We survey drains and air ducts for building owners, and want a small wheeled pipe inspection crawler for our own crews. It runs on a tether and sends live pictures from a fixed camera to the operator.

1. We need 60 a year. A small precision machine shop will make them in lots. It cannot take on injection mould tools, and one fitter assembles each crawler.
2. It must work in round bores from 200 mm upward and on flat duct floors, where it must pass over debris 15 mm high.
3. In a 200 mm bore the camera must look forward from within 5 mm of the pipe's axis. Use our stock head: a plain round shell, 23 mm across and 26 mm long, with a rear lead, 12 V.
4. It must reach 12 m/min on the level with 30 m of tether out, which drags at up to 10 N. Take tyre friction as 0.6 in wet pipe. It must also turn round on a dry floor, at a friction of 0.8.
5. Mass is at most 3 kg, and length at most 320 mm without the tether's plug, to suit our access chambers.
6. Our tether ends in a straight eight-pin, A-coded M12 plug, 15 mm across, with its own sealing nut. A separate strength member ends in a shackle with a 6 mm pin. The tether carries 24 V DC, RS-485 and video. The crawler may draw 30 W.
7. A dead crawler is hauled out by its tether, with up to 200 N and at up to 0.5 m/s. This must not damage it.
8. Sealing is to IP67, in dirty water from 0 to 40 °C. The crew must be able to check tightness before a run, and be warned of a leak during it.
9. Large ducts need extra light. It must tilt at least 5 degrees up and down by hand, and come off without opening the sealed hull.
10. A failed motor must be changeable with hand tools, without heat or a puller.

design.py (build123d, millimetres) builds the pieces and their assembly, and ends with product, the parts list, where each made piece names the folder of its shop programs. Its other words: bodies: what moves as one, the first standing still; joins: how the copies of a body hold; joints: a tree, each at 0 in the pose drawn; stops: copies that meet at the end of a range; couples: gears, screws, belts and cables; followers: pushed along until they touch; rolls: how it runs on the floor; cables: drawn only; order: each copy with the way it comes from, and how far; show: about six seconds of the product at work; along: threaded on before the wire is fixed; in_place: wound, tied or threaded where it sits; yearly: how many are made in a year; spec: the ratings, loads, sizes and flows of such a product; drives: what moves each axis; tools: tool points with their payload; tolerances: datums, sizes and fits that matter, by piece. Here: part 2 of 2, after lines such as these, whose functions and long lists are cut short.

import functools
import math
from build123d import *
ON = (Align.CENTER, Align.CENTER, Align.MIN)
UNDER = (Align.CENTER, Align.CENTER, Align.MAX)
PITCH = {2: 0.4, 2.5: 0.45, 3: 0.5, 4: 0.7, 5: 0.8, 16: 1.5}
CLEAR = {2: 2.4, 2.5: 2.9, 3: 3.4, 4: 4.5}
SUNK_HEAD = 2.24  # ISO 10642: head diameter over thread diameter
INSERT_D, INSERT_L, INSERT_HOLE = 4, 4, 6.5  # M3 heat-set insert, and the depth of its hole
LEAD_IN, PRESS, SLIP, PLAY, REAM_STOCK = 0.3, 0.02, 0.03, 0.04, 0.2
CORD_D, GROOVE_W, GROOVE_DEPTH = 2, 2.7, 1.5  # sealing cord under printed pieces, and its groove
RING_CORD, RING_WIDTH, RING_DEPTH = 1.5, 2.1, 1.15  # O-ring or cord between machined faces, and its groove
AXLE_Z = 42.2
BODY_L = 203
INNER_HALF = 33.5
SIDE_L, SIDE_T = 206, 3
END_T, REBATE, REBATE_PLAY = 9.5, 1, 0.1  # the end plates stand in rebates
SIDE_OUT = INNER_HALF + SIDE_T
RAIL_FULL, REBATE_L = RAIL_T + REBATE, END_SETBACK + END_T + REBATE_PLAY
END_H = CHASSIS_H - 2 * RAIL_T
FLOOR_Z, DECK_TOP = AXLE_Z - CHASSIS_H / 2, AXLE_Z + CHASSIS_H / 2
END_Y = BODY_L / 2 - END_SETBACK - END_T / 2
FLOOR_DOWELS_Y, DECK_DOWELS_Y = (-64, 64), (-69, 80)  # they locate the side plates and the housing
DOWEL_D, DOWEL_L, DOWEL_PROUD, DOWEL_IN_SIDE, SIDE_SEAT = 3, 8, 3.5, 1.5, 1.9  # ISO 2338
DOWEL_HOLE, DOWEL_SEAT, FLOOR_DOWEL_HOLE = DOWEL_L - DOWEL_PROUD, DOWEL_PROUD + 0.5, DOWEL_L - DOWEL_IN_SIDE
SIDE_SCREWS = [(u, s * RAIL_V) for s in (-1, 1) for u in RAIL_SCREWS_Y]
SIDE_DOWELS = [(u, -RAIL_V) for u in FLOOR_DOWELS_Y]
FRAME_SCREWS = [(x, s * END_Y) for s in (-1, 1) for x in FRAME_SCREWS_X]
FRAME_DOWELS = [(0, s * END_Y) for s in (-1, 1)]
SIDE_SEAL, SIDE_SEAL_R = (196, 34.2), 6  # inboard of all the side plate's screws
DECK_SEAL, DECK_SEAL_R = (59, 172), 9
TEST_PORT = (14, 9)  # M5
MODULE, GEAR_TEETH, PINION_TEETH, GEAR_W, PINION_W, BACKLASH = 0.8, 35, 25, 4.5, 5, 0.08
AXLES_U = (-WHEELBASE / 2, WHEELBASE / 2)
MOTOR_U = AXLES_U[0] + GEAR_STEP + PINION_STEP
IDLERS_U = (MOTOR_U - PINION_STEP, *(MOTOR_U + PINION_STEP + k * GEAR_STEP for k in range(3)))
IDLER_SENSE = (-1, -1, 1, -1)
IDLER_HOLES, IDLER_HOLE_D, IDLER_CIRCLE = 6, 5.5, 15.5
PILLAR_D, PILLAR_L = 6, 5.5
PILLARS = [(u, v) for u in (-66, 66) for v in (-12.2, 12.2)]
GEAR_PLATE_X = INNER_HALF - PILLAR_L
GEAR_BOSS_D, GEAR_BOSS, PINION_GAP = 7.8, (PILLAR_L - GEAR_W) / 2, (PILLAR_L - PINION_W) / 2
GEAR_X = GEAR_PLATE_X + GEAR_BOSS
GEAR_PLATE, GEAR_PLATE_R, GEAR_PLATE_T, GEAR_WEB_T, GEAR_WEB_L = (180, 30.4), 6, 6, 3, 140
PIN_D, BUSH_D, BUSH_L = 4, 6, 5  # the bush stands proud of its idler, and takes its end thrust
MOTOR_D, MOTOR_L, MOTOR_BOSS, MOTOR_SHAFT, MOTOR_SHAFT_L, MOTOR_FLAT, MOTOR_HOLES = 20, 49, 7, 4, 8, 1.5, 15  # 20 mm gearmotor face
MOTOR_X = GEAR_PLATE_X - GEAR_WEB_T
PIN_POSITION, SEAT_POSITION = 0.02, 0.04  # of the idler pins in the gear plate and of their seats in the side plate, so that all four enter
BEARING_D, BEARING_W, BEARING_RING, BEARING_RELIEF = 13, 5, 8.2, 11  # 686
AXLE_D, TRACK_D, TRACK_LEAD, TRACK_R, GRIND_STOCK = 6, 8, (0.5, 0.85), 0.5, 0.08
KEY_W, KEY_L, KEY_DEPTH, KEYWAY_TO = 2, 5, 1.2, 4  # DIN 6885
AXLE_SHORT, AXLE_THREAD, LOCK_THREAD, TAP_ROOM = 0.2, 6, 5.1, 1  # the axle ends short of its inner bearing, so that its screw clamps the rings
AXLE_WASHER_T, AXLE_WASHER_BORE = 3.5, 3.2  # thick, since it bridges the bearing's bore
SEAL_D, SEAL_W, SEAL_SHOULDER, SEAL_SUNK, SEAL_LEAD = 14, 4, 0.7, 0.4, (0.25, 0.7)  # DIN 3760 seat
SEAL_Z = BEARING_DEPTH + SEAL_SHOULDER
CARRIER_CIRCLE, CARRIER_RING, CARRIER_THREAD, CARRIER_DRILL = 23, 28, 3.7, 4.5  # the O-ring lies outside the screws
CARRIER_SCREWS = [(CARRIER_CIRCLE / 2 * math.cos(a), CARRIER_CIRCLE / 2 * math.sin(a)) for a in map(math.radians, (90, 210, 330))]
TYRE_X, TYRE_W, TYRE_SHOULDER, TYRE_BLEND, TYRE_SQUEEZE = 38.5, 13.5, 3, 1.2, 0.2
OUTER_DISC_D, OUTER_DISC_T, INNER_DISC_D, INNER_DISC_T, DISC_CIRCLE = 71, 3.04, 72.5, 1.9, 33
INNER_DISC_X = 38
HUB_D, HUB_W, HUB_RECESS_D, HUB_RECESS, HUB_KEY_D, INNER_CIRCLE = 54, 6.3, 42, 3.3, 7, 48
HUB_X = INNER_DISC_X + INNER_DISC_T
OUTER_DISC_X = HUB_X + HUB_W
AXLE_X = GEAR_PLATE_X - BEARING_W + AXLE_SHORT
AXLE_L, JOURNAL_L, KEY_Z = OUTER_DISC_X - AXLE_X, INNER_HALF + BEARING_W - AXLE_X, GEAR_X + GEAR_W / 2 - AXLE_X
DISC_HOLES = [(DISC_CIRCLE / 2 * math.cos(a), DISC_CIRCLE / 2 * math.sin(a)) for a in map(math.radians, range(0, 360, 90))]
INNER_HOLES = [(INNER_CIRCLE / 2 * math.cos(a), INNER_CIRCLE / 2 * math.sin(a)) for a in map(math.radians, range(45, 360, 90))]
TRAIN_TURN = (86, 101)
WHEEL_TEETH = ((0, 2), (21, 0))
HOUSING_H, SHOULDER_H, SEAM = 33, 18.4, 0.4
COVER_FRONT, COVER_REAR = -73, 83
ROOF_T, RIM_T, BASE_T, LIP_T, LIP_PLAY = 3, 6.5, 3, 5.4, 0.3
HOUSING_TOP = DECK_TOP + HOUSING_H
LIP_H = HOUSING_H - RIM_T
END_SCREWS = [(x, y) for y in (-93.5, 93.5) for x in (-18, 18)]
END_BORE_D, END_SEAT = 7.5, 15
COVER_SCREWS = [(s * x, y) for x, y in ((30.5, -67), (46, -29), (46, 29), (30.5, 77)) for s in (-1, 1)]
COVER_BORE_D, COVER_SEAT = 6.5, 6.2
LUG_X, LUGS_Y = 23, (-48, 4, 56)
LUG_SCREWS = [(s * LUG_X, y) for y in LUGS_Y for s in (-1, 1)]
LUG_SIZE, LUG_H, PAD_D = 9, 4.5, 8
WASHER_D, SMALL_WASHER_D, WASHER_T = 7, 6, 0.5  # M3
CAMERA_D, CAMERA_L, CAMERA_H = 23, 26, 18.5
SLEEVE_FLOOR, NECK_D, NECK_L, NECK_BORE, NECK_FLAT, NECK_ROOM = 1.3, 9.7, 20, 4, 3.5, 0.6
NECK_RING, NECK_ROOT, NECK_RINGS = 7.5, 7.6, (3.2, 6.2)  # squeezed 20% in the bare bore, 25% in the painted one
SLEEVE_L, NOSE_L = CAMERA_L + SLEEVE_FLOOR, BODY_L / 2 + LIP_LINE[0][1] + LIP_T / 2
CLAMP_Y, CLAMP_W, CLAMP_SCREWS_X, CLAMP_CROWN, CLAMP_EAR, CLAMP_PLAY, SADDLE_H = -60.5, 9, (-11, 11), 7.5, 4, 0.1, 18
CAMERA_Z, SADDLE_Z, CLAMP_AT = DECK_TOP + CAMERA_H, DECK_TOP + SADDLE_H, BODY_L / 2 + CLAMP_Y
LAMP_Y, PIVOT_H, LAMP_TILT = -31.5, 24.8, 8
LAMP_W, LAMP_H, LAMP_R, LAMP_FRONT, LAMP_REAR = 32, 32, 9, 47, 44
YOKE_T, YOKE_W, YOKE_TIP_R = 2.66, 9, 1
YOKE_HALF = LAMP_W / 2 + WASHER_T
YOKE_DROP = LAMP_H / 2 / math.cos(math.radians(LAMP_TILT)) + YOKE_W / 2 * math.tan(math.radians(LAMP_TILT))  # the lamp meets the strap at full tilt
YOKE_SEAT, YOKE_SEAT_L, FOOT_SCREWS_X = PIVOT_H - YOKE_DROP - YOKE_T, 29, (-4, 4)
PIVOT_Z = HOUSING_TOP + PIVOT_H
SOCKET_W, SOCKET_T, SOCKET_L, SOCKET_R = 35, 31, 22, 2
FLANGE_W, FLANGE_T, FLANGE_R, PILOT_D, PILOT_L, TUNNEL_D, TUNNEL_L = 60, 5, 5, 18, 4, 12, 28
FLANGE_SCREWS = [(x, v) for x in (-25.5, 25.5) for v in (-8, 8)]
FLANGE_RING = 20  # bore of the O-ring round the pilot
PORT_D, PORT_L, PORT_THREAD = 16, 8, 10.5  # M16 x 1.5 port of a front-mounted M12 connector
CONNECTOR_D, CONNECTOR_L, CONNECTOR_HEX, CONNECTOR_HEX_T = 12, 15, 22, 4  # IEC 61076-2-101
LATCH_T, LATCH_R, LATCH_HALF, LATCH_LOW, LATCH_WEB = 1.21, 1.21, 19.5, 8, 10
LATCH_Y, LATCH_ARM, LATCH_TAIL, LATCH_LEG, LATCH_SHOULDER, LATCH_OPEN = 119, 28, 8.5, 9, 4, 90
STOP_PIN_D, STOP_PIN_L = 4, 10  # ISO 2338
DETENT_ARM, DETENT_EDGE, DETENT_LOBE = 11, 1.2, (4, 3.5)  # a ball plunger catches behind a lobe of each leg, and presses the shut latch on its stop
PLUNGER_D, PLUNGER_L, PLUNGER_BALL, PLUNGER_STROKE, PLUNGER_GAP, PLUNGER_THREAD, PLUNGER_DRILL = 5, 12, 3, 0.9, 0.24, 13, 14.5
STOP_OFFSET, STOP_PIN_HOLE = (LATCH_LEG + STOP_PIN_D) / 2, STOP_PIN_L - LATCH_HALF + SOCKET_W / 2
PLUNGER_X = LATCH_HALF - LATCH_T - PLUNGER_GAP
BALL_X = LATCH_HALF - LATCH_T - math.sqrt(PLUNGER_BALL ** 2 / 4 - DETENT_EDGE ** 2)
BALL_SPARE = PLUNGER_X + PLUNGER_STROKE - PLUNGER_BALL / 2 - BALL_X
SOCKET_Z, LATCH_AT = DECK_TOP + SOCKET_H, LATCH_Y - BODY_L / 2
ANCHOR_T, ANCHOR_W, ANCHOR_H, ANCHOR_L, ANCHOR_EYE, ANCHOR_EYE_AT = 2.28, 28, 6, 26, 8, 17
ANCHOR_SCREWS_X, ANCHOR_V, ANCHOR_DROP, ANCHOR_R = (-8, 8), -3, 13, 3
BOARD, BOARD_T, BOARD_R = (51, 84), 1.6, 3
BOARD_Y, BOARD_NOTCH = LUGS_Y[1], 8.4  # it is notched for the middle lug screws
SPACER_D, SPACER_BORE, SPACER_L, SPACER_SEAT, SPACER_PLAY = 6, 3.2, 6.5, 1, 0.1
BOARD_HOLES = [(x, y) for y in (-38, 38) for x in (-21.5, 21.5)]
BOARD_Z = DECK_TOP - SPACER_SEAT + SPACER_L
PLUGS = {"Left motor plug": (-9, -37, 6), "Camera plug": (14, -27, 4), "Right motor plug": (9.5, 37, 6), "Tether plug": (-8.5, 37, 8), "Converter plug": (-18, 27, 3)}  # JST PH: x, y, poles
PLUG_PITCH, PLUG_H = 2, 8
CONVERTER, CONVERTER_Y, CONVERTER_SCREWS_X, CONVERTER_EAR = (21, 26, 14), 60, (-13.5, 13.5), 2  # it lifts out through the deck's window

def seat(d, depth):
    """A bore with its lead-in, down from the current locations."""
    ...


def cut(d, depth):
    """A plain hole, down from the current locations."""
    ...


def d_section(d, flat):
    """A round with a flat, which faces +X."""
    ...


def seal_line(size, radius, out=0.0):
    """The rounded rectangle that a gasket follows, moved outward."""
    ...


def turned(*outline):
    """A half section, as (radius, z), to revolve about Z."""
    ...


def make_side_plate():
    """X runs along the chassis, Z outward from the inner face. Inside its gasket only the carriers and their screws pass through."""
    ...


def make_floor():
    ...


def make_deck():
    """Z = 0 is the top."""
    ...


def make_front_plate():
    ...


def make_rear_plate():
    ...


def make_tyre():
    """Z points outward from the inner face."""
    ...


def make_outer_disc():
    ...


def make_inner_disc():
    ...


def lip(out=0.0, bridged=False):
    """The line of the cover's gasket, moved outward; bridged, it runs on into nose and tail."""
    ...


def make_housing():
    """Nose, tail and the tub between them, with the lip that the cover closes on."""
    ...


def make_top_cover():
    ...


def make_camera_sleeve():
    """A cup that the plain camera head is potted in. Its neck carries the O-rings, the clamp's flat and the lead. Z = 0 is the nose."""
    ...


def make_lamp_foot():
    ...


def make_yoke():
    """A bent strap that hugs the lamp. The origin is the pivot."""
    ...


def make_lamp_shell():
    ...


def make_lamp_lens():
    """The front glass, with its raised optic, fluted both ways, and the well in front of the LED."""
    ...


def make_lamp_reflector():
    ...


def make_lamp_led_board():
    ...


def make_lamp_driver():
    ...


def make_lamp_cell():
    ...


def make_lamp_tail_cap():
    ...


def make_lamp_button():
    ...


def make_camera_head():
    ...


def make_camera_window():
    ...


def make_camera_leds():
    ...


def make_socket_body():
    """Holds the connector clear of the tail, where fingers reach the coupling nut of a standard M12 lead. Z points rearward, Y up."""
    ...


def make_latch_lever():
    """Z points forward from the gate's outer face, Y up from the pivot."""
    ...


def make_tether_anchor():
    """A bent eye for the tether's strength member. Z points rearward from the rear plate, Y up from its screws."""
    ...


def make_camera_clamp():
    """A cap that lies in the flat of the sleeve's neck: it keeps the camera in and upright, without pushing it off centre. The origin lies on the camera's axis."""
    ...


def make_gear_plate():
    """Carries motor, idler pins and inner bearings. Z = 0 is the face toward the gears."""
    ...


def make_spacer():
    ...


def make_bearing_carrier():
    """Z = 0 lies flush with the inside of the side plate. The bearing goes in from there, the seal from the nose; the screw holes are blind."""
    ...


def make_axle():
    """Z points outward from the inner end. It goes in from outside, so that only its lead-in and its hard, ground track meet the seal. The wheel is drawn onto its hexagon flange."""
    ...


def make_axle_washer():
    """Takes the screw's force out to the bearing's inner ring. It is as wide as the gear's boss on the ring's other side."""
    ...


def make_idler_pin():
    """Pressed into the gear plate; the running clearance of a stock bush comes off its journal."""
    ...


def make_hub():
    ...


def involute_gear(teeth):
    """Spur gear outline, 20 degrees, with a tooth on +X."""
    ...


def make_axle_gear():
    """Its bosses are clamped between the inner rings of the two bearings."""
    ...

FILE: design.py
def make_pinion():
    """It slides onto the motor's D-shaft, and the two plates shut it in, so that it comes off by hand."""
    bore, flat = MOTOR_SHAFT + PLAY, MOTOR_FLAT + PLAY / 2
    with BuildPart() as pinion:
        extrude(involute_gear(PINION_TEETH), amount=PINION_W)
        extrude(d_section(bore, flat), amount=PINION_W, mode=Mode.SUBTRACT)
        Cone(bore / 2 + LEAD_IN, flat, bore / 2 + LEAD_IN - flat, align=ON, mode=Mode.SUBTRACT)
    return pinion.part


def make_idler():
    with BuildPart() as idler:
        extrude(involute_gear(GEAR_TEETH), amount=GEAR_W)
        with Locations((0, 0, GEAR_W)):
            seat(BUSH_D - PRESS, GEAR_W)
        with PolarLocations(IDLER_CIRCLE / 2, IDLER_HOLES):
            Hole(IDLER_HOLE_D / 2)
    return idler.part


def make_control_board():
    with BuildPart() as board:
        with BuildSketch():
            RectangleRounded(*BOARD, BOARD_R)
            with Locations(BOARD_HOLES):
                Circle(1.6, mode=Mode.SUBTRACT)
            with Locations([(s * (LUG_X + BOARD_NOTCH / 2), 0) for s in (-1, 1)]):
                SlotCenterToCenter(BOARD_NOTCH, BOARD_NOTCH, mode=Mode.SUBTRACT)
        extrude(amount=BOARD_T)
    return board.part


# Bought parts
def hex_socket(across, depth):
    with BuildSketch() as socket:
        RegularPolygon(across / 2, 6, major_radius=False)
    return extrude(socket.sketch, amount=-depth, mode=Mode.PRIVATE)


@functools.cache
def cap_screw(d, length):
    """ISO 4762."""
    head, key = {3: (5.5, 2.5), 4: (7, 3), 5: (8.5, 4)}[d]
    with BuildPart() as screw:
        revolve(turned((0, -length), (0.38 * d, -length), (d / 2, 0.12 * d - length), (d / 2, 0), (head / 2, 0), (head / 2, 0.9 * d), (head / 2 - 0.08 * d, d), (0, d)), Axis.Z)
        add(Pos(0, 0, d) * hex_socket(key, 0.55 * d), mode=Mode.SUBTRACT)
    return screw.part


@functools.cache
def washer_screw(length, washer):
    """ISO 10644: an M3 cap screw with its captive washer, which bears on z = 0."""
    with BuildPart() as screw:
        Cylinder(washer / 2, WASHER_T, align=ON)
        with Locations((0, 0, WASHER_T)):
            add(cap_screw(3, length))
    return screw.part


def make_lamp_screw():  # ISO 7380, M3 x 8
    with BuildPart() as screw:
        revolve(turned((0, -8), (1.15, -8), (1.5, -7.64), (1.5, 0), (2.85, 0), (2.85, 0.25), (2.6, 0.66), (2, 1.25), (1.25, 1.65), (0, 1.65)), Axis.Z)
        add(Pos(0, 0, 1.65) * hex_socket(2, 1.1), mode=Mode.SUBTRACT)
    return screw.part


@functools.cache
def sunk_screw(d, length):
    """ISO 10642."""
    with BuildPart() as screw:
        revolve(turned((0, -length), (0.4 * d, -length), (d / 2, 0.1 * d - length), (d / 2, (1 - SUNK_HEAD) * d / 2), (SUNK_HEAD * d / 2, 0), (0, 0)), Axis.Z)
        add(hex_socket({2: 1.3, 2.5: 1.5, 3: 2}[d], 0.44 * d), mode=Mode.SUBTRACT)
    return screw.part


@functools.cache
def ring(bore, outside, width):
    """A washer, bush, seal or bearing ring."""
    with BuildPart() as plain:
        Cylinder(outside / 2, width, align=ON)
        Hole(bore / 2)
    return plain.part


def make_detent():
    """The body of a ball plunger. Its face lies at z = 0, and its rim keeps the ball in."""
    body, room = PLUNGER_D / 2, PLUNGER_BALL / 2 + SLIP
    rim = math.sqrt(PLUNGER_STROKE * (PLUNGER_BALL - PLUNGER_STROKE))
    with BuildPart() as plunger:
        revolve(turned((0, -PLUNGER_L), (body - 0.5, -PLUNGER_L), (body, 0.5 - PLUNGER_L), (body, -0.5), (body - 0.5, 0), (rim, 0), (room, -0.35), (room, -PLUNGER_BALL), (0, -PLUNGER_BALL)), Axis.Z)
        with GridLocations(PLUNGER_D - 0.5, 0, 2, 1):  # for its setting key
            Box(1, 0.8, 0.6, align=UNDER, mode=Mode.SUBTRACT)
    return plunger.part


def make_detent_ball():
    with BuildPart() as ball:
        Sphere(PLUNGER_BALL / 2)
    return ball.part


def make_test_plug():
    """A Schrader valve with an M5 foot, under its sealing cap."""
    with BuildPart() as valve:
        with BuildSketch():
            RegularPolygon(4.5, 6, major_radius=False)
        extrude(amount=4)
        revolve(turned((0, -7), (2.1, -7), (2.5, -6.6), (2.5, 0), (3.85, 0), (3.85, 8), (4.4, 8), (4.4, 17), (3.4, 18), (0, 18)), Axis.Z)
    return valve.part


def make_key():  # DIN 6885 A
    with BuildPart() as key:
        with BuildSketch():
            SlotOverall(KEY_L, KEY_W)
        extrude(amount=KEY_W)
    return key.part


@functools.cache
def o_ring(bore, cord=RING_CORD):
    with BuildPart() as seal:
        Torus((bore + cord) / 2, cord / 2)
    return seal.part


def cord_gasket(line, d=CORD_D):
    """Sealing cord, spliced to a loop along the rim of a sketch."""
    path = line.faces()[0].outer_wire()
    with BuildPart() as gasket:
        with BuildSketch(Plane(path @ 0, z_dir=path % 0)):
            Circle(d / 2)
        sweep(path=path)
    return gasket.part


def make_deck_gasket():
    return cord_gasket(seal_line(DECK_SEAL, DECK_SEAL_R))


def make_side_gasket():
    """Spliced 2% short, so that it grips the inner wall of its groove."""
    return cord_gasket(seal_line(SIDE_SEAL, SIDE_SEAL_R, (RING_CORD - RING_WIDTH) / 2), RING_CORD)


def make_cover_gasket():
    return cord_gasket(lip())


def make_insert():
    with BuildPart() as insert:
        Cylinder(INSERT_D / 2, INSERT_L, align=UNDER)
        cut(3, INSERT_L)
    return insert.part


def make_dowel(d=DOWEL_D, length=DOWEL_L):
    with BuildPart() as dowel:
        Cylinder(d / 2, length, align=ON)
        chamfer(dowel.edges().filter_by(GeomType.CIRCLE), d / 10)
    return dowel.part


def make_shaft_seal():
    """Its back lies on z = 0. The open side, with the main lip, faces +Z and the water, whose pressure closes the lip."""
    shaft, case = TRACK_D / 2, SEAL_D / 2
    with BuildPart() as seal:
        revolve(turned((shaft + 0.5, 0), (case - LEAD_IN, 0), (case, LEAD_IN), (case, SEAL_W), (case - 0.8, SEAL_W), (case - 0.8, 1.4), (shaft + 1.1, 1.4), (shaft + 1.1, 3.4),
                       (shaft, 3.4), (shaft, 2.5), (shaft + 0.4, 1.6), (shaft, 1), (shaft, 0.4)), Axis.Z)
    return seal.part


def make_shoulder_screw():  # DIN 923, M3
    shoulder = LATCH_HALF - SOCKET_W / 2
    with BuildPart() as screw:
        revolve(turned((0, -shoulder - 4.5), (1.5, -shoulder - 4.5), (1.5, -shoulder), (LATCH_SHOULDER / 2, -shoulder), (LATCH_SHOULDER / 2, 0), (3.5, 0), (3.5, 1.4), (3.1, 1.8), (0, 1.8)), Axis.Z)
        with Locations((0, 0, 1.8)):
            Box(0.8, 8, 0.9, align=UNDER, mode=Mode.SUBTRACT)
    return screw.part


def make_gearmotor():
    """Gearbox, motor can and encoder, behind the mounting face at z = 0."""
    with BuildPart() as motor:
        revolve(turned((0, -MOTOR_L), (7, -MOTOR_L), (7, 3.5 - MOTOR_L), (MOTOR_D / 2, 3.5 - MOTOR_L), (MOTOR_D / 2, 5 - MOTOR_L), (9.2, 5 - MOTOR_L), (9.2, 7 - MOTOR_L), (9.7, 7 - MOTOR_L),
                       (9.7, -19), (MOTOR_D / 2, -19), (MOTOR_D / 2, 0), (MOTOR_BOSS / 2, 0), (MOTOR_BOSS / 2, 2), (0, 2)), Axis.Z)
        with Locations((-MOTOR_D / 2, 0, 6 - MOTOR_L)):  # socket for the lead
            Box(6, 10, 5)
        with GridLocations(0, MOTOR_HOLES, 1, 2):
            cut(2.5, 4)
        with Locations((0, 0, 2)):
            cut(MOTOR_SHAFT + PLAY, 10)
    return motor.part


def make_motor_shaft():
    with BuildPart() as shaft:
        with Locations((0, 0, 2)):
            Cylinder(MOTOR_SHAFT / 2, 10, align=UNDER)
        extrude(Plane.XY.offset(2) * d_section(MOTOR_SHAFT, MOTOR_FLAT), amount=MOTOR_SHAFT_L - 2)
    return shaft.part


def make_converter():
    with BuildPart() as converter:
        Box(*CONVERTER, align=ON)
        fillet(converter.edges().filter_by(Axis.Z), 2)
        with BuildSketch():
            SlotCenterToCenter(2 * CONVERTER_SCREWS_X[1], 7)
        extrude(amount=CONVERTER_EAR)
        with Locations([(x, 0, CONVERTER_EAR) for x in CONVERTER_SCREWS_X]):
            cut(CLEAR[3], CONVERTER_EAR)
    return converter.part


def make_tether_connector():
    """M12 x 1, A-coded, eight pins, screwed in from outside. Its hexagon bears on z = 0, over an O-ring."""
    with BuildPart() as connector:
        with BuildSketch():
            RegularPolygon(CONNECTOR_HEX / 2, 6, major_radius=False)
        extrude(amount=CONNECTOR_HEX_T)
        Cylinder(PORT_D / 2, PORT_L, align=UNDER)
        Cylinder(CONNECTOR_D / 2, CONNECTOR_L, align=ON)
        with Locations((0, 0, CONNECTOR_L)):
            cut(8.4, 8)
            with PolarLocations(2.75, 7, start_angle=270):
                Cylinder(0.4, 8, align=UNDER)
            Cylinder(0.4, 8, align=UNDER)
            with Locations((0, 4)):  # the coding key
                Box(1.4, 1.2, 8, align=UNDER)
    return connector.part


@functools.cache
def plug(poles):  # JST PH header with its plug
    with BuildPart() as pair:
        Box((poles - 1) * PLUG_PITCH + 3.9, 4.5, 6, align=ON)
        Box((poles - 1) * PLUG_PITCH + 3, 3.4, PLUG_H, align=ON)
    return pair.part


# Places. On a side, X runs along the chassis from its middle, Y up from the axles and Z outward from the centre plane.
SIDES = [Rot(0, 0, turn) * Location(Plane((0, 0, AXLE_Z), (0, 1, 0), (1, 0, 0))) for turn in (0, 180)]
WHEELS = [side * Pos(u, 0) * Rot(0, 0, turn + teeth * 360 / GEAR_TEETH) for side, turn, more in zip(SIDES, TRAIN_TURN, WHEEL_TEETH) for u, teeth in zip(AXLES_U, more)]
FORWARD, REARWARD, OVER = Rot(90, 0, 0), Rot(90, 0, 0) * Rot(0, 180, 0), Rot(180, 0, 0)
CAMERA = Pos(0, -BODY_L / 2, CAMERA_Z) * FORWARD
LAMP = Pos(0, LAMP_Y, PIVOT_Z) * FORWARD
SOCKET = Pos(0, BODY_L / 2, SOCKET_Z) * REARWARD
FLOOR, FRONT_PLATE, REAR_PLATE = Pos(0, 0, FLOOR_Z), Pos(0, -END_Y, AXLE_Z) * FORWARD, Pos(0, END_Y, AXLE_Z) * REARWARD
ANCHOR = REAR_PLATE * Pos(0, ANCHOR_V, END_T / 2)
ON_DECK, ON_BOARD, ON_FLOOR = Pos(0, 0, DECK_TOP), Pos(0, BOARD_Y, BOARD_Z), Pos(0, CONVERTER_Y, FLOOR_Z + RAIL_FULL)
CARRIERS = [side * Pos(u, 0, INNER_HALF) for side in SIDES for u in AXLES_U]
BEARINGS = [carrier * Pos(0, 0, z) for z in (0, -PILLAR_L - BEARING_W) for carrier in CARRIERS]
MOTORS = [side * Pos(MOTOR_U, 0, MOTOR_X) for side in SIDES]
PINIONS = [motor * Rot(0, 0, turn * GEAR_TEETH / PINION_TEETH) for motor, turn in zip(MOTORS, TRAIN_TURN)]
IDLERS = [side * Pos(u, 0, GEAR_X) * Rot(0, 0, sense * turn) for side, turn in zip(SIDES, TRAIN_TURN) for u, sense in zip(IDLERS_U, IDLER_SENSE)]
LAMP_PIVOTS = [Pos(0, LAMP_Y, PIVOT_Z) * Rot(0, turn, 0) for turn in (90, -90)]
LATCH_PIVOTS = [Pos(0, LATCH_Y, SOCKET_Z) * Rot(0, turn, 0) for turn in (90, -90)]
DETENTS = [Pos(0, 0, -DETENT_ARM) * pivot for pivot in LATCH_PIVOTS]
CONNECTOR, TEST_PLUG = SOCKET * Pos(0, 0, SOCKET_L), REAR_PLATE * Pos(*TEST_PORT, END_T / 2)
DOWELS = [
    *(side * Pos(u, v, INNER_HALF - FLOOR_DOWEL_HOLE) for side in SIDES for u, v in SIDE_DOWELS),
    *(Pos(x, y, AXLE_Z) * turn * Pos(0, 0, END_H / 2 - DOWEL_HOLE) for x, y in FRAME_DOWELS for turn in (Rot(), OVER)),
    *(ON_DECK * Pos(0, y, -DOWEL_HOLE) for y in DECK_DOWELS_Y)]
INSERTS = [
    *(ON_DECK * Pos(x, y, SHOULDER_H + SEAM) for x, y in COVER_SCREWS),
    *(Pos(x, CLAMP_Y, SADDLE_Z) for x in CLAMP_SCREWS_X),
    *(SOCKET * Pos(x, v) for x, v in FLANGE_SCREWS),
    *(Pos(x, LAMP_Y, HOUSING_TOP) for x in FOOT_SCREWS_X)]
PLUG_AT = {name: ON_BOARD * Pos(x, y, BOARD_T) for name, (x, y, poles) in PLUGS.items()}

if __name__ == "__main__":
    side_plate, gear_plate, spacer, carrier, axle = make_side_plate(), make_gear_plate(), make_spacer(), make_bearing_carrier(), make_axle()
    axle_gear, pinion, idler, gearmotor, motor_shaft = make_axle_gear(), make_pinion(), make_idler(), make_gearmotor(), make_motor_shaft()
    hub, tyre, outer_disc, inner_disc = make_hub(), make_tyre(), make_outer_disc(), make_inner_disc()
    dowel, insert, shaft_seal, shoulder_screw = make_dowel(), make_insert(), make_shaft_seal(), make_shoulder_screw()
    washer, idler_pin, key, side_gasket = ring(3.2, WASHER_D, WASHER_T), make_idler_pin(), make_key(), make_side_gasket()
    lamp_screw, detent, detent_ball, axle_washer = make_lamp_screw(), make_detent(), make_detent_ball(), make_axle_washer()
    assembly = Compound(children=[
        FLOOR * make_floor(),  # Floor-1
        ON_DECK * make_deck(),  # Deck-1
        FRONT_PLATE * make_front_plate(),  # Front plate-1
        REAR_PLATE * make_rear_plate(),  # Rear plate-1
        *[place * Pos(x, y) * sunk_screw(3, 14) for place in (FLOOR * OVER, ON_DECK) for x, y in FRAME_SCREWS],  # Frame screw
        *[side * Pos(0, 0, INNER_HALF) * side_plate for side in SIDES],  # Side plate
        *[side * Pos(0, 0, INNER_HALF + RING_DEPTH - RING_CORD / 2) * side_gasket for side in SIDES],  # Side gasket
        *[side * Pos(u, v, SIDE_OUT) * sunk_screw(3, 8) for side in SIDES for u, v in SIDE_SCREWS],  # Chassis screw
        *[place * dowel for place in DOWELS],  # Chassis dowel
        ANCHOR * make_tether_anchor(),  # Tether anchor-1
        *[ANCHOR * Pos(x, 0, ANCHOR_T) * cap_screw(4, 8) for x in ANCHOR_SCREWS_X],  # Anchor screw
        TEST_PLUG * ring(5.3, 10, 1),  # Test plug seal-1
        TEST_PLUG * Pos(0, 0, 1) * make_test_plug(),  # Test plug-1
        *[side * Pos(0, 0, GEAR_PLATE_X) * gear_plate for side in SIDES],  # Gear plate
        *[side * Pos(u, v, MOTOR_X) * OVER * cap_screw(3, 8) for side in SIDES for u, v in PILLARS],  # Gear plate screw
        *[place * gearmotor for place in MOTORS],  # Gearmotor
        *[place * motor_shaft for place in PINIONS],  # Motor shaft
        *[place * Pos(0, s * MOTOR_HOLES / 2, GEAR_WEB_T) * sunk_screw(2.5, 6) for place in MOTORS for s in (-1, 1)],  # Motor screw
        *[place * Pos(0, 0, GEAR_WEB_T + PINION_GAP) * pinion for place in PINIONS],  # Pinion
        *[side * Pos(u, 0, MOTOR_X) * idler_pin for side in SIDES for u in IDLERS_U],  # Idler pin
        *[place * idler for place in IDLERS],  # Idler
        *[place * Pos(0, 0, (GEAR_W - BUSH_L) / 2) * ring(PIN_D, BUSH_D, BUSH_L) for place in IDLERS],  # Idler bush
        *[place * carrier for place in CARRIERS],  # Bearing carrier
        *[place * Pos(0, 0, SIDE_T + RING_DEPTH - RING_CORD / 2) * o_ring(CARRIER_RING) for place in CARRIERS],  # Carrier O-ring
        *[place * Pos(u, v) * OVER * sunk_screw(2.5, 6) for place in CARRIERS for u, v in CARRIER_SCREWS],  # Carrier screw
        *[place * Pos(0, 0, SEAL_Z) * shaft_seal for place in CARRIERS],  # Shaft seal
        *[place * ring(BEARING_RING + 0.45, BEARING_D, BEARING_W) for place in BEARINGS],  # Bearing outer ring
        *[place * ring(AXLE_D, BEARING_RING, BEARING_W) for place in BEARINGS],  # Bearing inner ring
        *[place * Pos(0, 0, AXLE_X) * axle for place in WHEELS],  # Axle
        *[place * Pos(0, 0, GEAR_X) * axle_gear for place in WHEELS],  # Axle gear
        *[place * Pos(AXLE_D / 2 - KEY_DEPTH, 0, AXLE_X + KEY_Z) * Rot(0, 90, 0) * key for place in WHEELS],  # Key
        *[place * Pos(0, 0, AXLE_X - AXLE_SHORT) * OVER * axle_washer for place in WHEELS],  # Axle washer
        *[place * Pos(0, 0, AXLE_X - AXLE_SHORT - AXLE_WASHER_T) * OVER * cap_screw(3, 8) for place in WHEELS],  # Bearing screw
        *[place * Pos(0, 0, HUB_X) * hub for place in WHEELS],  # Hub
        *[place * Pos(0, 0, TYRE_X) * tyre for place in WHEELS],  # Tyre
        *[place * Pos(0, 0, OUTER_DISC_X) * outer_disc for place in WHEELS],  # Outer disc
        *[place * Pos(0, 0, INNER_DISC_X) * inner_disc for place in WHEELS],  # Inner disc
        *[place * Pos(u, v, HUB_X + HUB_RECESS) * OVER * sunk_screw(3, 6) for place in WHEELS for u, v in DISC_HOLES],  # Hub screw
        *[place * Pos(u, v, INNER_DISC_X) * OVER * sunk_screw(2, 6) for place in WHEELS for u, v in INNER_HOLES],  # Disc screw
        *[place * Pos(0, 0, OUTER_DISC_X + OUTER_DISC_T) * cap_screw(3, 8) for place in WHEELS],  # Axle screw
        ON_DECK * Pos(0, 0, CORD_D / 2 - GROOVE_DEPTH) * make_deck_gasket(),  # Deck gasket-1
        ON_DECK * make_housing(),  # Housing-1
        *[place * insert for place in INSERTS],  # Insert
        *[ON_DECK * Pos(x, y, END_SEAT) * washer_screw(20, WASHER_D) for x, y in END_SCREWS],  # Housing screw
        *[ON_DECK * Pos(x, y, LUG_H) * washer_screw(10, WASHER_D) for x, y in LUG_SCREWS],  # Lug screw
        ON_DECK * Pos(0, 0, LIP_H - GROOVE_DEPTH + CORD_D / 2) * make_cover_gasket(),  # Cover gasket-1
        ON_DECK * make_top_cover(),  # Top cover-1
        *[ON_DECK * Pos(x, y, SHOULDER_H + COVER_SEAT) * washer_screw(10, SMALL_WASHER_D) for x, y in COVER_SCREWS],  # Cover screw
        CAMERA * make_camera_sleeve(),  # Camera sleeve-1
        CAMERA * make_camera_head(),  # Camera head-1
        CAMERA * make_camera_window(),  # Camera window-1
        CAMERA * make_camera_leds(),  # Camera LEDs-1
        *[CAMERA * Pos(0, 0, -SLEEVE_L - z) * o_ring(NECK_RING) for z in NECK_RINGS],  # Camera O-ring
        Pos(0, CLAMP_Y, CAMERA_Z) * make_camera_clamp(),  # Camera clamp-1
        *[Pos(x, CLAMP_Y, SADDLE_Z + CLAMP_EAR) * cap_screw(3, 8) for x in CLAMP_SCREWS_X],  # Clamp screw
        Pos(0, LAMP_Y, HOUSING_TOP) * make_lamp_foot(),  # Lamp foot-1
        Pos(0, LAMP_Y, PIVOT_Z) * make_yoke(),  # Yoke-1
        *[Pos(x, LAMP_Y, PIVOT_Z - YOKE_DROP) * sunk_screw(3, 12) for x in FOOT_SCREWS_X],  # Yoke screw
        LAMP * make_lamp_shell(),  # Lamp shell-1
        LAMP * make_lamp_lens(),  # Lamp lens-1
        LAMP * make_lamp_reflector(),  # Lamp reflector-1
        LAMP * make_lamp_led_board(),  # Lamp LED board-1
        LAMP * make_lamp_driver(),  # Lamp driver-1

        LAMP * make_lamp_cell(),  # Lamp cell-1
        LAMP * make_lamp_tail_cap(),  # Lamp tail cap-1
        LAMP * make_lamp_button(),  # Lamp button-1
        *[place * Pos(0, 0, LAMP_W / 2) * washer for place in LAMP_PIVOTS],  # Friction washer
        *[place * Pos(0, 0, YOKE_HALF + YOKE_T) * washer for place in LAMP_PIVOTS],  # Lamp spring washer
        *[place * Pos(0, 0, YOKE_HALF + YOKE_T + WASHER_T) * lamp_screw for place in LAMP_PIVOTS],  # Lamp screw
        SOCKET * make_socket_body(),  # Socket body-1
        SOCKET * Pos(0, 0, GROOVE_DEPTH - CORD_D / 2) * o_ring(FLANGE_RING, CORD_D),  # Flange O-ring-1
        CONNECTOR * Pos(0, 0, RING_CORD / 2 - RING_DEPTH) * o_ring(PORT_D),  # Socket O-ring-1
        CONNECTOR * make_tether_connector(),  # Tether connector-1
        *[SOCKET * Pos(x, v, FLANGE_T) * cap_screw(3, 10) for x, v in FLANGE_SCREWS],  # Socket screw
        Pos(0, LATCH_Y + LATCH_ARM + LATCH_T, SOCKET_Z) * FORWARD * make_latch_lever(),  # Latch lever-1
        *[place * Pos(0, 0, PLUNGER_X) * detent for place in DETENTS],  # Detent
        *[place * Pos(0, 0, BALL_X) * detent_ball for place in DETENTS],  # Detent ball
        *[place * Pos(0, 0, LATCH_HALF) * shoulder_screw for place in LATCH_PIVOTS],  # Latch screw
        Pos(-LATCH_HALF, LATCH_Y - STOP_OFFSET, SOCKET_Z + STOP_OFFSET) * Rot(0, 90, 0) * make_dowel(STOP_PIN_D, STOP_PIN_L),  # Latch stop pin-1
        ON_FLOOR * make_converter(),  # Converter-1
        *[ON_FLOOR * Pos(x, 0, CONVERTER_EAR) * cap_screw(3, 6) for x in CONVERTER_SCREWS_X],  # Converter screw
        *[ON_BOARD * Pos(x, y, -SPACER_L) * spacer for x, y in BOARD_HOLES],  # Spacer
        ON_BOARD * make_control_board(),  # Control board-1
        *[ON_BOARD * Pos(x, y, BOARD_T) * cap_screw(3, 14) for x, y in BOARD_HOLES],  # Board screw
        *[PLUG_AT[name] * plug(6) for name in ("Left motor plug", "Right motor plug")],  # Motor plug
        PLUG_AT["Camera plug"] * plug(4),  # Camera plug-1
        PLUG_AT["Tether plug"] * plug(8),  # Tether plug-1
        PLUG_AT["Converter plug"] * plug(3),  # Converter plug-1
    ])


def copies(piece, first, count=1):
    return [f"{piece}-{n}" for n in range(first, first + count)]


def put(names, way=None, travel=40):
    return {"put": names, "from": list(way), "travel": travel} if way else {"put": names}


def made(folder, material, finish):
    return {"folder": folder, "material": material, "finish": finish}


def thread(male, d, pitch, start, end):
    return {"male": male, "d": d, "pitch": pitch, "from": list(start), "to": list(end)}


def pin_row(z, size, position):
    """The idler pins' holes in a plate, placed from the face toward the gears and the two axle bores."""
    return {"general": "ISO 2768-mK", "datums": [[0, PILLARS[0][1], 0], *([u, 0, z] for u in AXLES_U)],
            "features": [{"at": [u, 0, z], "size": size, "position": position} for u in IDLERS_U]}


def captive(length, washer, grams):
    return {"bought": f"ISO 10644 socket cap screw M3 x {length} with captive washer {washer}, A2", "finish": "stainless steel", "material": STAINLESS, "grams": grams,
            "threads": [thread(True, 3, PITCH[3], (0, 0, 0), (0, 0, WASHER_T - length))]}


UP, DOWN, FRONT, BACK, OUTWARD = (0, 0, 1), (0, 0, -1), (0, -1, 0), (0, 1, 0), ((1, 0, 0), (-1, 0, 0))
SIDE_NAMES, WHEEL_NAMES = ("left", "right"), ("front left wheel", "rear left wheel", "rear right wheel", "front right wheel")
LAMP_PARTS = [f"Lamp {part}-1" for part in ("shell", "lens", "reflector", "LED board", "driver", "cell", "tail cap", "button")]
CAMERA_PARTS = ["Camera head-1", "Camera window-1", "Camera LEDs-1"]
BOARD_PLUGS = [*copies("Motor plug", 1, 2), "Camera plug-1", "Tether plug-1", "Converter plug-1"]
ALUMINIUM, STAINLESS = "aluminium 6061-T6", "stainless steel 304"
GEARMOTOR = "DC gear motor 20 mm, brushed 12 V, 156:1 spur, 90 rpm free, rated 0.35 N m at 0.56 A, stall 1.1 N m at 1.6 A, 8 mm long shaft, with Hall encoder"
PLUNGER = "spring ball plunger M5 x 12, A2, ball 3, stroke 0.9, 15 to 22 N"
LAMP_UNIT = "rechargeable LED bicycle lamp 3.7 V 4 W, IPX7, with protected cell, thermistor and switch"
CAMERA_UNIT = "pipe camera head 23 x 26 mm, plain stainless shell, IP68, 1080p analogue video, 145 degrees, 12 V 1.5 W, 12 dimmable white LEDs, with rear lead"
CAMERA_BACK, NECK_END = (CAMERA * Pos(0, 0, -CAMERA_L)).position, (CAMERA * Pos(0, 0, -SLEEVE_L - NECK_L)).position
CONNECTOR_BACK, CONVERTER_TOP = (CONNECTOR * Pos(0, 0, -PORT_L)).position, (ON_FLOOR * Pos(0, 0, CONVERTER[2])).position


def bearing(n):
    return [f"Bearing outer ring-{n}", f"Bearing inner ring-{n}"]


def side_steps(k):
    """One side plate with its axles, closed from inside by the gear plate with its motor and idlers."""
    out, back, axles, idlers = OUTWARD[k], OUTWARD[1 - k], (2 * k + 1, 2 * k + 2), range(4 * k + 1, 4 * k + 5)
    keyway = lambda n: Plane(WHEELS[n - 1]).x_dir
    return [
        *({"group": f"idler {n}", "steps": [put([f"Idler-{n}"]), put([f"Idler bush-{n}"], out)]} for n in idlers),
        *({"group": f"carrier {n}", "steps": [put([f"Bearing carrier-{n}"]), put([f"Shaft seal-{n}"], out), put(bearing(n), back), put([f"Carrier O-ring-{n}"], back)]} for n in axles),
        *({"group": f"bearing screw {n}", "steps": [put([f"Bearing screw-{n}"]), put([f"Axle washer-{n}"], out)]} for n in axles),
        {"group": f"{SIDE_NAMES[k]} gear plate", "steps": [
            put([f"Gear plate-{k + 1}"]), put(copies("Idler pin", idlers[0], 4), out), *(put(bearing(n + 4), out) for n in axles),
            put([f"Gearmotor-{k + 1}", f"Motor shaft-{k + 1}"], back), put(copies("Motor screw", 2 * k + 1, 2), out), put([f"Pinion-{k + 1}"], out),
            *(put([f"@idler {n}"], out) for n in idlers)]},
        {"group": f"{SIDE_NAMES[k]} side", "steps": [
            put([f"Side plate-{k + 1}"]), *(put([f"@carrier {n}"], out) for n in axles), put(copies("Carrier screw", 6 * k + 1, 6), back),
            put(copies("Axle", axles[0], 2), out), *(put([f"Key-{n}"], keyway(n), 5) for n in axles), put(copies("Axle gear", axles[0], 2), back),
            put([f"@{SIDE_NAMES[k]} gear plate"], back), put(copies("Gear plate screw", 4 * k + 1, 4), back), *(put([f"@bearing screw {n}"], back) for n in axles),
            put([f"Side gasket-{k + 1}"], back, 70)]}]


def end_steps(name, first):
    return {"group": name.lower(), "steps": [put([f"{name}-1"]), put([f"Chassis dowel-{first}"], UP), put([f"Chassis dowel-{first + 1}"], DOWN)]}


def wheel_steps(n):
    out, back = OUTWARD[(n - 1) // 2], OUTWARD[1 - (n - 1) // 2]
    return [{"group": f"wheel {n}", "steps": [
        put([f"Outer disc-{n}"]), put([f"Hub-{n}"], back), put(copies("Hub screw", 4 * n - 3, 4), back),
        put([f"Tyre-{n}"], back), put([f"Inner disc-{n}"], back), put(copies("Disc screw", 4 * n - 3, 4), back)]},
        put([f"@wheel {n}"], out), put([f"Axle screw-{n}"], out)]


def mesh(k):
    """The six meshes of one side, along the row from one axle to the other."""
    idler = [(f"idler {n}", f"Idler-{n}", GEAR_TEETH) for n in range(4 * k + 1, 4 * k + 5)]
    wheel = [(WHEEL_NAMES[n - 1], f"Axle gear-{n}", GEAR_TEETH) for n in (2 * k + 1, 2 * k + 2)]
    row = [wheel[0], idler[0], (f"{SIDE_NAMES[k]} motor", f"Pinion-{k + 1}", PINION_TEETH), *idler[1:], wheel[1]]
    return [{"follows": b[0], "drive": a[0], "ratio": -a[2] / b[2], "between": [b[1], a[1]]} for a, b in zip(row, row[1:])]


def hinge(name, place, **more):
    return {"name": name, "type": "hinge", "on": "chassis", "moves": name, "at": list(place.position), "axis": [1, 0, 0], **more}


def lead(d, finish, *points):
    return {"d": d, "finish": finish, "through": [["chassis", list(at), list(way)] for at, way in points]}


def plug_top(name):
    return (PLUG_AT[name] * Pos(0, 0, PLUG_H)).position


def motor_lead(k, name):
    """From the encoder's socket up through the deck's window, and down into its plug."""
    start, end, way = (MOTORS[k] * Pos(-MOTOR_D / 2 - 3, 0, 6 - MOTOR_L)).position, plug_top(name), 2 * k - 1
    rise = Vector(way * 13, start.Y + way * 10.5, DECK_TOP - 4)
    return lead(2.4, "grey plastic", (start, (0, way, 0)), (rise, UP), ((rise.X, rise.Y, end.Z), UP), (end, DOWN))


product = {
    "name": "Pipe inspection crawler",
    "yearly": 60,
    "pieces": {
        "Floor": made("floor", ALUMINIUM, "aluminium"),
        "Deck": made("deck", ALUMINIUM, "aluminium"),
        "Front plate": made("front_plate", ALUMINIUM, "aluminium"),
        "Rear plate": made("rear_plate", ALUMINIUM, "aluminium"),
        "Side plate": made("side_plate", ALUMINIUM, "polished aluminium"),
        "Gear plate": made("gear_plate", ALUMINIUM, "aluminium"),
        "Spacer": made("spacer", ALUMINIUM, "aluminium"),
        "Bearing carrier": made("bearing_carrier", ALUMINIUM, "aluminium"),
        "Axle": made("axle", "stainless steel 420", "stainless steel"),
        "Axle washer": made("axle_washer", "stainless steel 303", "stainless steel"),
        "Axle gear": made("axle_gear", "steel C45", "blackened steel"),
        "Pinion": made("pinion", "steel C45", "blackened steel"),
        "Idler": made("idler", "steel C45", "blackened steel"),
        "Idler pin": made("idler_pin", "stainless steel 303", "stainless steel"),
        "Hub": made("hub", ALUMINIUM, "aluminium"),
        "Tyre": made("tyre", "rubber NBR", "black rubber"),
        "Outer disc": made("outer_disc", ALUMINIUM, "aluminium"),
        "Inner disc": made("inner_disc", ALUMINIUM, "aluminium"),
        "Housing": made("housing", "ASA", "#2c2c2e paint"),
        "Top cover": made("top_cover", "ASA", "#2c2c2e paint"),
        "Camera sleeve": made("camera_sleeve", ALUMINIUM, "black anodised aluminium"),
        "Camera clamp": made("camera_clamp", "ASA", "#2c2c2e plastic"),
        "Lamp foot": made("lamp_foot", "ASA", "black plastic"),
        "Yoke": made("yoke", "aluminium 5052-H32", "black paint"),
        "Socket body": {**made("socket_body", ALUMINIUM, "aluminium"), "threads": [thread(False, PORT_D, PITCH[PORT_D], (0, 0, SOCKET_L - RING_DEPTH), (0, 0, SOCKET_L - PORT_THREAD))]},
        "Latch lever": made("latch_lever", STAINLESS, "stainless steel"),
        "Tether anchor": made("tether_anchor", STAINLESS, "stainless steel"),
        "Control board": made("control_board", "FR4", "green plastic"),
        "Gearmotor": {"bought": GEARMOTOR, "finish": "zinc steel", "material": "steel", "grams": 47, "threads": [thread(False, 2.5, PITCH[2.5], (0, s * MOTOR_HOLES / 2, 0), (0, s * MOTOR_HOLES / 2, -4)) for s in (-1, 1)]},
        "Motor shaft": {"bought": GEARMOTOR, "finish": "steel", "material": "steel", "grams": 2},
        "Camera head": {"bought": CAMERA_UNIT, "finish": "stainless steel", "material": "stainless steel", "grams": 40},
        "Camera window": {"bought": CAMERA_UNIT, "finish": "#45454c plastic", "material": "glass", "grams": 0.7},
        "Camera LEDs": {"bought": CAMERA_UNIT, "finish": "#4a4a44 plastic", "material": "FR4", "grams": 0.5},
        "Lamp shell": {"bought": LAMP_UNIT, "finish": "black paint", "material": "aluminium", "grams": 42, "threads": [thread(False, 3, PITCH[3], (s * LAMP_W / 2, 0, 0), (s * (LAMP_W / 2 - 6), 0, 0)) for s in (-1, 1)]},
        "Lamp lens": {"bought": LAMP_UNIT, "finish": "clear", "material": "PC", "grams": 2},
        "Lamp reflector": {"bought": LAMP_UNIT, "finish": "chrome", "material": "PC", "grams": 2},
        "Lamp LED board": {"bought": LAMP_UNIT, "finish": "white paint", "material": "aluminium", "grams": 4},
        "Lamp driver": {"bought": LAMP_UNIT, "finish": "green plastic", "material": "FR4", "grams": 3},
        "Lamp cell": {"bought": LAMP_UNIT, "finish": "blue plastic", "material": "steel", "grams": 45},
        "Lamp tail cap": {"bought": LAMP_UNIT, "finish": "black plastic", "material": "PC", "grams": 2},
        "Lamp button": {"bought": LAMP_UNIT, "finish": "black rubber", "material": "silicone", "grams": 0.3},
        "Converter": {"bought": "potted DC-DC converter 18-36 V to 12 V 3 A, common ground, with leads", "finish": "aluminium", "material": "aluminium", "grams": 18},
        "Tether connector": {"bought": "M12 panel socket, power inlet and data, 8 pins, A-coded, front mounting M16 x 1.5, potted, IP68, 30 V 2 A, with leads", "finish": "nickel", "material": "brass", "grams": 22,
                             "threads": [thread(True, PORT_D, PITCH[PORT_D], (0, 0, 0), (0, 0, -PORT_L))]},
        "Motor plug": {"bought": "JST PH header and plug, 6 poles, 2 A", "finish": "white plastic", "material": "PA6", "grams": 0.6},
        "Tether plug": {"bought": "JST PH header and plug, 8 poles, 2 A", "finish": "white plastic", "material": "PA6", "grams": 0.8},
        "Camera plug": {"bought": "JST PH header and plug, 4 poles, 2 A", "finish": "white plastic", "material": "PA6", "grams": 0.4},
        "Converter plug": {"bought": "JST PH header and plug, 3 poles, 2 A", "finish": "white plastic", "material": "PA6", "grams": 0.3},
        "Bearing outer ring": {"bought": "BEARING 686"},
        "Bearing inner ring": {"bought": "BEARING 686"},
        "Idler bush": {"bought": "sintered bronze bush 4x6x5", "finish": "bronze", "material": "sintered bronze", "grams": 0.5},
        "Shaft seal": {"bought": "double-lip shaft seal 8x14x4 NBR, stainless spring", "finish": "black rubber", "material": "rubber NBR", "grams": 0.8},
        "Key": {"bought": "DIN 6885 A parallel key 2 x 2 x 5", "finish": "steel", "material": "steel C45", "grams": 0.15},
        "Carrier O-ring": {"bought": "ORING 28x1.5", "material": "rubber NBR"},
        "Camera O-ring": {"bought": "ORING 7.5x1.5", "material": "rubber NBR"},
        "Flange O-ring": {"bought": "ORING 20x2", "material": "rubber NBR"},
        "Socket O-ring": {"bought": "ORING 16x1.5", "material": "rubber NBR"},
        "Deck gasket": {"bought": "silicone O-ring cord 2 mm, spliced, 447 long", "finish": "red rubber", "material": "silicone", "grams": 1.6},
        "Cover gasket": {"bought": "silicone O-ring cord 2 mm, spliced, 404 long", "finish": "red rubber", "material": "silicone", "grams": 1.5},
        "Side gasket": {"bought": "NBR O-ring cord 1.5 mm, spliced, 440 long", "finish": "black rubber", "material": "rubber NBR", "grams": 1},
        "Insert": {"bought": "INSERT M3x4"},
        "Housing screw": captive(20, WASHER_D, 1.5),
        "Lug screw": captive(10, WASHER_D, 1.1),
        "Cover screw": captive(10, SMALL_WASHER_D, 1),
        "Friction washer": {"bought": "self-adhesive nylon washer 3.2 x 7 x 0.5", "finish": "black plastic", "material": "PA6", "grams": 0.02},
        "Test plug": {"bought": "Schrader valve, M5 foot, with sealing cap", "finish": "nickel", "material": "brass", "grams": 6, "threads": [thread(True, 5, PITCH[5], (0, 0, 0), (0, 0, -7))]},
        "Test plug seal": {"bought": "NYLON M5"},
        "Detent": {"bought": PLUNGER, "finish": "stainless steel", "material": STAINLESS, "grams": 1.1, "threads": [thread(True, PLUNGER_D, PITCH[PLUNGER_D], (0, 0, 0), (0, 0, -PLUNGER_L))]},
        "Detent ball": {"bought": PLUNGER, "finish": "stainless steel", "material": "stainless steel 420", "grams": 0.1},
        "Latch screw": {"bought": "DIN 923 shoulder screw M3, shoulder 4 x 2, A2", "finish": "stainless steel", "material": STAINLESS, "grams": 0.9, "threads": [thread(True, 3, PITCH[3], (0, 0, -2), (0, 0, -6.5))]},
        "Lamp spring washer": {"bought": "DIN137 M3", "finish": "blackened steel", "material": STAINLESS},
        "Lamp screw": {"bought": "ISO7380 M3x8", "finish": "blackened steel", "material": STAINLESS},
        "Hub screw": {"bought": "ISO10642 M3x6", "finish": "blackened steel", "material": STAINLESS},
        **{name: {"bought": size, "finish": "stainless steel", "material": STAINLESS} for size, names in {
            "ISO2338 3x8": ("Chassis dowel",), "ISO2338 4x10": ("Latch stop pin",),
            "ISO10642 M2x6": ("Disc screw",), "ISO10642 M2.5x6": ("Motor screw", "Carrier screw"), "ISO10642 M3x12": ("Yoke screw",),
            "ISO10642 M3x8": ("Chassis screw",), "ISO10642 M3x14": ("Frame screw",),
            "ISO4762 M3x6": ("Converter screw",), "ISO4762 M3x8": ("Axle screw", "Bearing screw", "Clamp screw", "Gear plate screw"), "ISO4762 M3x10": ("Socket screw",),
            "ISO4762 M3x14": ("Board screw",), "ISO4762 M4x8": ("Anchor screw",)}.items() for name in names},
    },
    "bodies": {
        "chassis": ["Floor-1"],
        **{name: [*(f"{piece}-{n}" for piece in ("Axle", "Axle gear", "Key", "Axle washer", "Bearing screw", "Hub", "Tyre", "Outer disc", "Inner disc", "Axle screw", "Bearing inner ring")), f"Bearing inner ring-{n + 4}",
                  *copies("Hub screw", 4 * n - 3, 4), *copies("Disc screw", 4 * n - 3, 4)] for n, name in enumerate(WHEEL_NAMES, 1)},
        **{f"{side} motor": [f"Motor shaft-{n}", f"Pinion-{n}"] for n, side in enumerate(SIDE_NAMES, 1)},
        **{f"idler {n}": [f"Idler-{n}", f"Idler bush-{n}"] for n in range(1, 9)},
        "lamp": [*LAMP_PARTS, *copies("Lamp screw", 1, 2), *copies("Lamp spring washer", 1, 2), *copies("Friction washer", 1, 2)],
        "latch": ["Latch lever-1"],
        **{f"{side} detent": [f"Detent ball-{n}"] for n, side in enumerate(SIDE_NAMES, 1)},
    },
    # Screws and plungers in metal take medium-strength threadlocker. The bearing screws are tightened to 0.8 N m: 1.3 kN, 90 MPa in the axle washer, 110 MPa on the inner ring.
    # Screws that pass or enter printed pieces run free in their threads, and take 0.15 N m; once seated they are locked by a drop of wicking threadlocker for plastics.
    # At a nut factor of 0.26 to 0.16 each clamps with 190 to 310 N, against 95 N from the cord or 45 N from the flange's O-ring; 250 N make 14 MPa under the smaller washer, 11 over the longest hole.
    "joins": [
        *([f"Key-{n}", f"Axle-{n}", "press"] for n in range(1, 5)),
        *([f"Idler bush-{n}", f"Idler-{n}", "press"] for n in range(1, 9)),
        *([f"Idler pin-{n}", f"Gear plate-{(n + 3) // 4}", "press"] for n in range(1, 9)),
        *([f"Chassis dowel-{n}", f"{plate}-1", "press"] for n, plate in enumerate(["Floor"] * 4 + ["Front plate"] * 2 + ["Rear plate"] * 2 + ["Deck"] * 2, 1)),
        *([f"Shaft seal-{n}", f"Bearing carrier-{n}", "press"] for n in range(1, 5)),
        *([f"Insert-{n}", "Housing-1" if n < 15 else "Top cover-1", "press"] for n in range(1, 17)),  # knurled, and melted in
        *([name, "Control board-1", "solder"] for name in BOARD_PLUGS),  # the header is soldered, its plug pulls off
        ["Latch stop pin-1", "Socket body-1", "press"],
        *([f"Friction washer-{n}", "Lamp shell-1", "glue"] for n in (1, 2)),
        # The frame is never opened: its four seams and the rebates' gaps are filled with activated anaerobic flange sealant, and screwed up.
        # Once that has cured, both sides of the joined frame are skimmed, so that each side gasket lies on one flat land, with the sealant cut flush in it.
        *([end, plate, "glue"] for end in ("Front plate-1", "Rear plate-1") for plate in ("Floor-1", "Deck-1")),
        # The camera is potted in its sleeve with epoxy, upright to the neck's flat, and so is its lead in the neck. The two are changed as one.
        ["Camera head-1", "Camera sleeve-1", "glue"],
        *([f"Lamp {part}-1", "Lamp shell-1", "glue"] for part in ("lens", "tail cap", "LED board", "button")),
        ["Lamp cell-1", "Lamp tail cap-1", "glue"], ["Lamp driver-1", "Lamp LED board-1", "solder"],
    ],
    "joints": [
        *(hinge(f"{side} motor", place) for side, place in zip(SIDE_NAMES, MOTORS)),
        *(hinge(f"idler {n}", place) for n, place in enumerate(IDLERS, 1)),
        *(hinge(name, place) for name, place in zip(WHEEL_NAMES, CARRIERS)),
        hinge("lamp", LAMP, range=[-LAMP_TILT, LAMP_TILT], holds_by=["Friction washer-1", "Yoke-1"]),  # a degree more, and it would lie on its foot
        hinge("latch", LATCH_PIVOTS[0], range=[0, LATCH_OPEN], holds_by=["Detent ball-1", "Latch lever-1"]),  # about 20 N at the tab frees it; open, it leans on its pin
        *({**hinge(f"{side} detent", place * Pos(0, 0, BALL_X)), "type": "slide", "axis": list(way), "range": [BALL_SPARE - PLUNGER_STROKE, BALL_SPARE]} for side, place, way in zip(SIDE_NAMES, DETENTS, OUTWARD)),
    ],
    "followers": [{"joint": f"{side} detent", "between": [f"Detent ball-{n}", "Latch lever-1"], "toward": 1} for n, side in enumerate(SIDE_NAMES, 1)],
    "stops": [*({"joint": "lamp", "at": end, "between": ["Lamp shell-1", "Yoke-1"]} for end in (-LAMP_TILT, LAMP_TILT)),
              *({"joint": "latch", "at": end, "between": ["Latch lever-1", "Latch stop pin-1"]} for end in (0, LATCH_OPEN))],
    "couples": mesh(0) + mesh(1),
    "tolerances": {"Side plate": pin_row(SIDE_SEAT / 2, "H9", SEAT_POSITION), "Gear plate": pin_row(-GEAR_WEB_T / 2, "H7", PIN_POSITION)},
    # A motor's rating is shared by both wheels of its side; it is listed at one, and the other follows through the gears
    "drives": [{"joint": name, "by": [f"Gearmotor-{n}", f"Motor shaft-{n}"], "rated": 0.41, "peak": 0.7, "speed": 340} for n, name in enumerate(WHEEL_NAMES[::2], 1)],
    "rolls": {"along": list(FRONT), "wheels": [[WHEEL_NAMES[n - 1], f"Tyre-{n}"] for n in (1, 3)]},  # all four tyres roll, and it steers by skidding
    "tools": [{"on": "Camera head-1", "at": list(CAMERA.position), "payload_kg": 0}],
    # Rails: 24 V 1.5 A from the surface box (3 A fuse, latching stop button that cuts it) on two pairs of connector pins to J5, and through fuse F2, past surge diode D3, and J1 to the converter.
    #   12 V 3 A from the converter back to J1, and through fuse F1, past surge diode D1, to the camera, U1 and diode D4. 3.3 V 0.1 A from U1 (25 V at most, against D1's 21.5) to controller, line drivers, sensors and encoders.
    #   Motor rail, 11.65 V 1.85 A, from D4 (60 V 3 A) to the two H-bridges alone. D4 keeps what the motors generate off the 12 V.
    # Left motor and its encoder: H-bridge U3, limited to 0.92 A, by J2 and a six-core lead. Right motor and its encoder: U4, by J3, with the same pin order and the same lead.
    # Camera and its LED ring: 12 V and dimmer Q1, by J4 and a four-core lead. U8 sends its video balanced, on a pair of its own; that and the RS-485 pair of U5 reach the connector by J5.
    # Tilt sensor U6 and pressure sensor U7 are on the board. Before a run the hull is drawn down to 850 hPa through the test plug's valve; a rise, corrected for temperature, warns of a leak.
    # There is no brake: the bridges short the motors, also 0.5 s after commands cease. Without power they sleep, and the wheels turn the spur gearing as the crawler is hauled out, at 0.5 m/s or less.
    #   The bridges' body diodes then charge the motor rail to 19 V; the controller stays off. The bridges bear 45 V, and D5 clamps from 37 V, at about 1 m/s.
    # The lamp runs from its own cell, and comes wired.
    "cables": [
        motor_lead(0, "Left motor plug"),
        motor_lead(1, "Right motor plug"),
        lead(2.4, "black rubber", (CAMERA_BACK, BACK), (NECK_END, BACK), (plug_top("Camera plug") + (-3, -8, 9), (0.4, 1, 0)), (plug_top("Camera plug"), DOWN)),
        *(lead(2.4, finish, (CONNECTOR_BACK + (x, 0, 0), FRONT), ((x, COVER_REAR - LIP_T, SOCKET_Z), FRONT), (plug_top("Tether plug") + (2 * x, 9, 9), FRONT), (plug_top("Tether plug") + (2 * x, 0, 0), DOWN))
          for x, finish in ((-2, "orange plastic"), (2, "blue plastic"))),  # four supply cores, four signal cores
        lead(2.4, "red plastic", (CONVERTER_TOP - (7, 8, 0), UP), ((-15, CONVERTER_Y - 9, plug_top("Converter plug").Z), UP), (plug_top("Converter plug"), DOWN)),
    ],
    "order": [
        put(["Floor-1"]), end_steps("Front plate", 5), end_steps("Rear plate", 7), put(["@front plate"], UP), put(["@rear plate"], UP),
        put(["Deck-1"], UP), put(copies("Frame screw", 5, 4), UP), put(copies("Frame screw", 1, 4), DOWN),
        # Here the bare frame cures, has both sides skimmed on the mill, and is washed.
        put(copies("Chassis dowel", 1, 2), OUTWARD[0]), put(copies("Chassis dowel", 3, 2), OUTWARD[1]), put(copies("Chassis dowel", 9, 2), UP),
        put(["Converter-1"], UP, 50), put(copies("Converter screw", 1, 2), UP, 50),
        *side_steps(0), *side_steps(1),
        # A dab of neutral silicone goes on each of the eight places where a side gasket crosses a seam of the frame.
        put(["@left side"], OUTWARD[0], 80), put(copies("Chassis screw", 1, 8), OUTWARD[0]),
        put(["@right side"], OUTWARD[1], 80), put(copies("Chassis screw", 9, 8), OUTWARD[1]),
        put(["Tether anchor-1"], BACK), put(copies("Anchor screw", 1, 2), BACK), put(["Test plug seal-1"], BACK), put(["Test plug-1"], BACK),
        put(["Deck gasket-1"], UP),
        {"group": "housing", "steps": [put(["Housing-1"]), put(copies("Insert", 1, 10), UP), put(copies("Insert", 11, 4), BACK)]},
        put(["@housing"], UP), put(copies("Housing screw", 1, 4) + copies("Lug screw", 1, 6), UP, 50),
        # Silicone grease goes on the O-rings, and fills the gap round the sleeve.
        {"group": "camera", "steps": [put(["Camera sleeve-1"]), put(CAMERA_PARTS, FRONT), {"put": copies("Camera O-ring", 1, 2), "in_place": "opened"}]},
        put(["@camera"], FRONT, 60), put(["Camera clamp-1"], UP), put(copies("Clamp screw", 1, 2), UP),
        {"group": "socket", "steps": [put(["Socket body-1"]), put(["Socket O-ring-1"], BACK), put(["Tether connector-1"], BACK),
                                      *(put([f"Detent-{n}", f"Detent ball-{n}"], way) for n, way in enumerate(OUTWARD, 1)),
                                      put(["Latch lever-1"], UP), *(put([f"Latch screw-{n}"], way) for n, way in enumerate(OUTWARD, 1)), put(["Latch stop pin-1"], OUTWARD[1]),
                                      put(["Flange O-ring-1"], FRONT)]},
        put(["@socket"], BACK), put(copies("Socket screw", 1, 4), BACK, 60),
        {"group": "board", "steps": [put(["Control board-1"]), put(BOARD_PLUGS, UP)]},
        put(copies("Spacer", 1, 4), UP), put(["@board"], UP), put(copies("Board screw", 1, 4), UP),
        {"group": "cover", "steps": [put(["Top cover-1"]), put(copies("Insert", 15, 2), UP)]},
        put(["Cover gasket-1"], UP), put(["@cover"], UP), put(copies("Cover screw", 1, 8), UP),
        put(["Lamp foot-1"], UP), put(["Yoke-1"], UP), put(copies("Yoke screw", 1, 2), UP),
        {"group": "lamp", "steps": [put(LAMP_PARTS), *(put([f"Friction washer-{n}"], way) for n, way in enumerate(OUTWARD, 1))]}, put(["@lamp"], UP),
        *({"group": f"lamp screw {n}", "steps": [put([f"Lamp screw-{n}"]), put([f"Lamp spring washer-{n}"], OUTWARD[2 - n])]} for n in (1, 2)),
        *(put([f"@lamp screw {n}"], way) for n, way in enumerate(OUTWARD, 1)),
        *(step for n in range(1, 5) for step in wheel_steps(n)),
    ],
    "show": [
        {"move": {"latch": 70}, "seconds": 0.5}, {"move": {"latch": 0, "lamp": -LAMP_TILT}, "seconds": 0.6}, {"light": True, "move": {"lamp": 4}, "seconds": 0.6},
        {"move": {"roll": 400}, "seconds": 2.5}, {"move": {"roll": 0, "lamp": 0}, "seconds": 2.3},
    ],
    "spec": {"grams": 2150, "volts": 24, "watts": 30, "ip": 67,
             "loads": [{"on": "Tether anchor-1", "newtons": 200, "way": list(BACK), "at": list((ANCHOR * Pos(0, -ANCHOR_DROP, ANCHOR_EYE_AT)).position)}]},  # hauled out by its tether
}
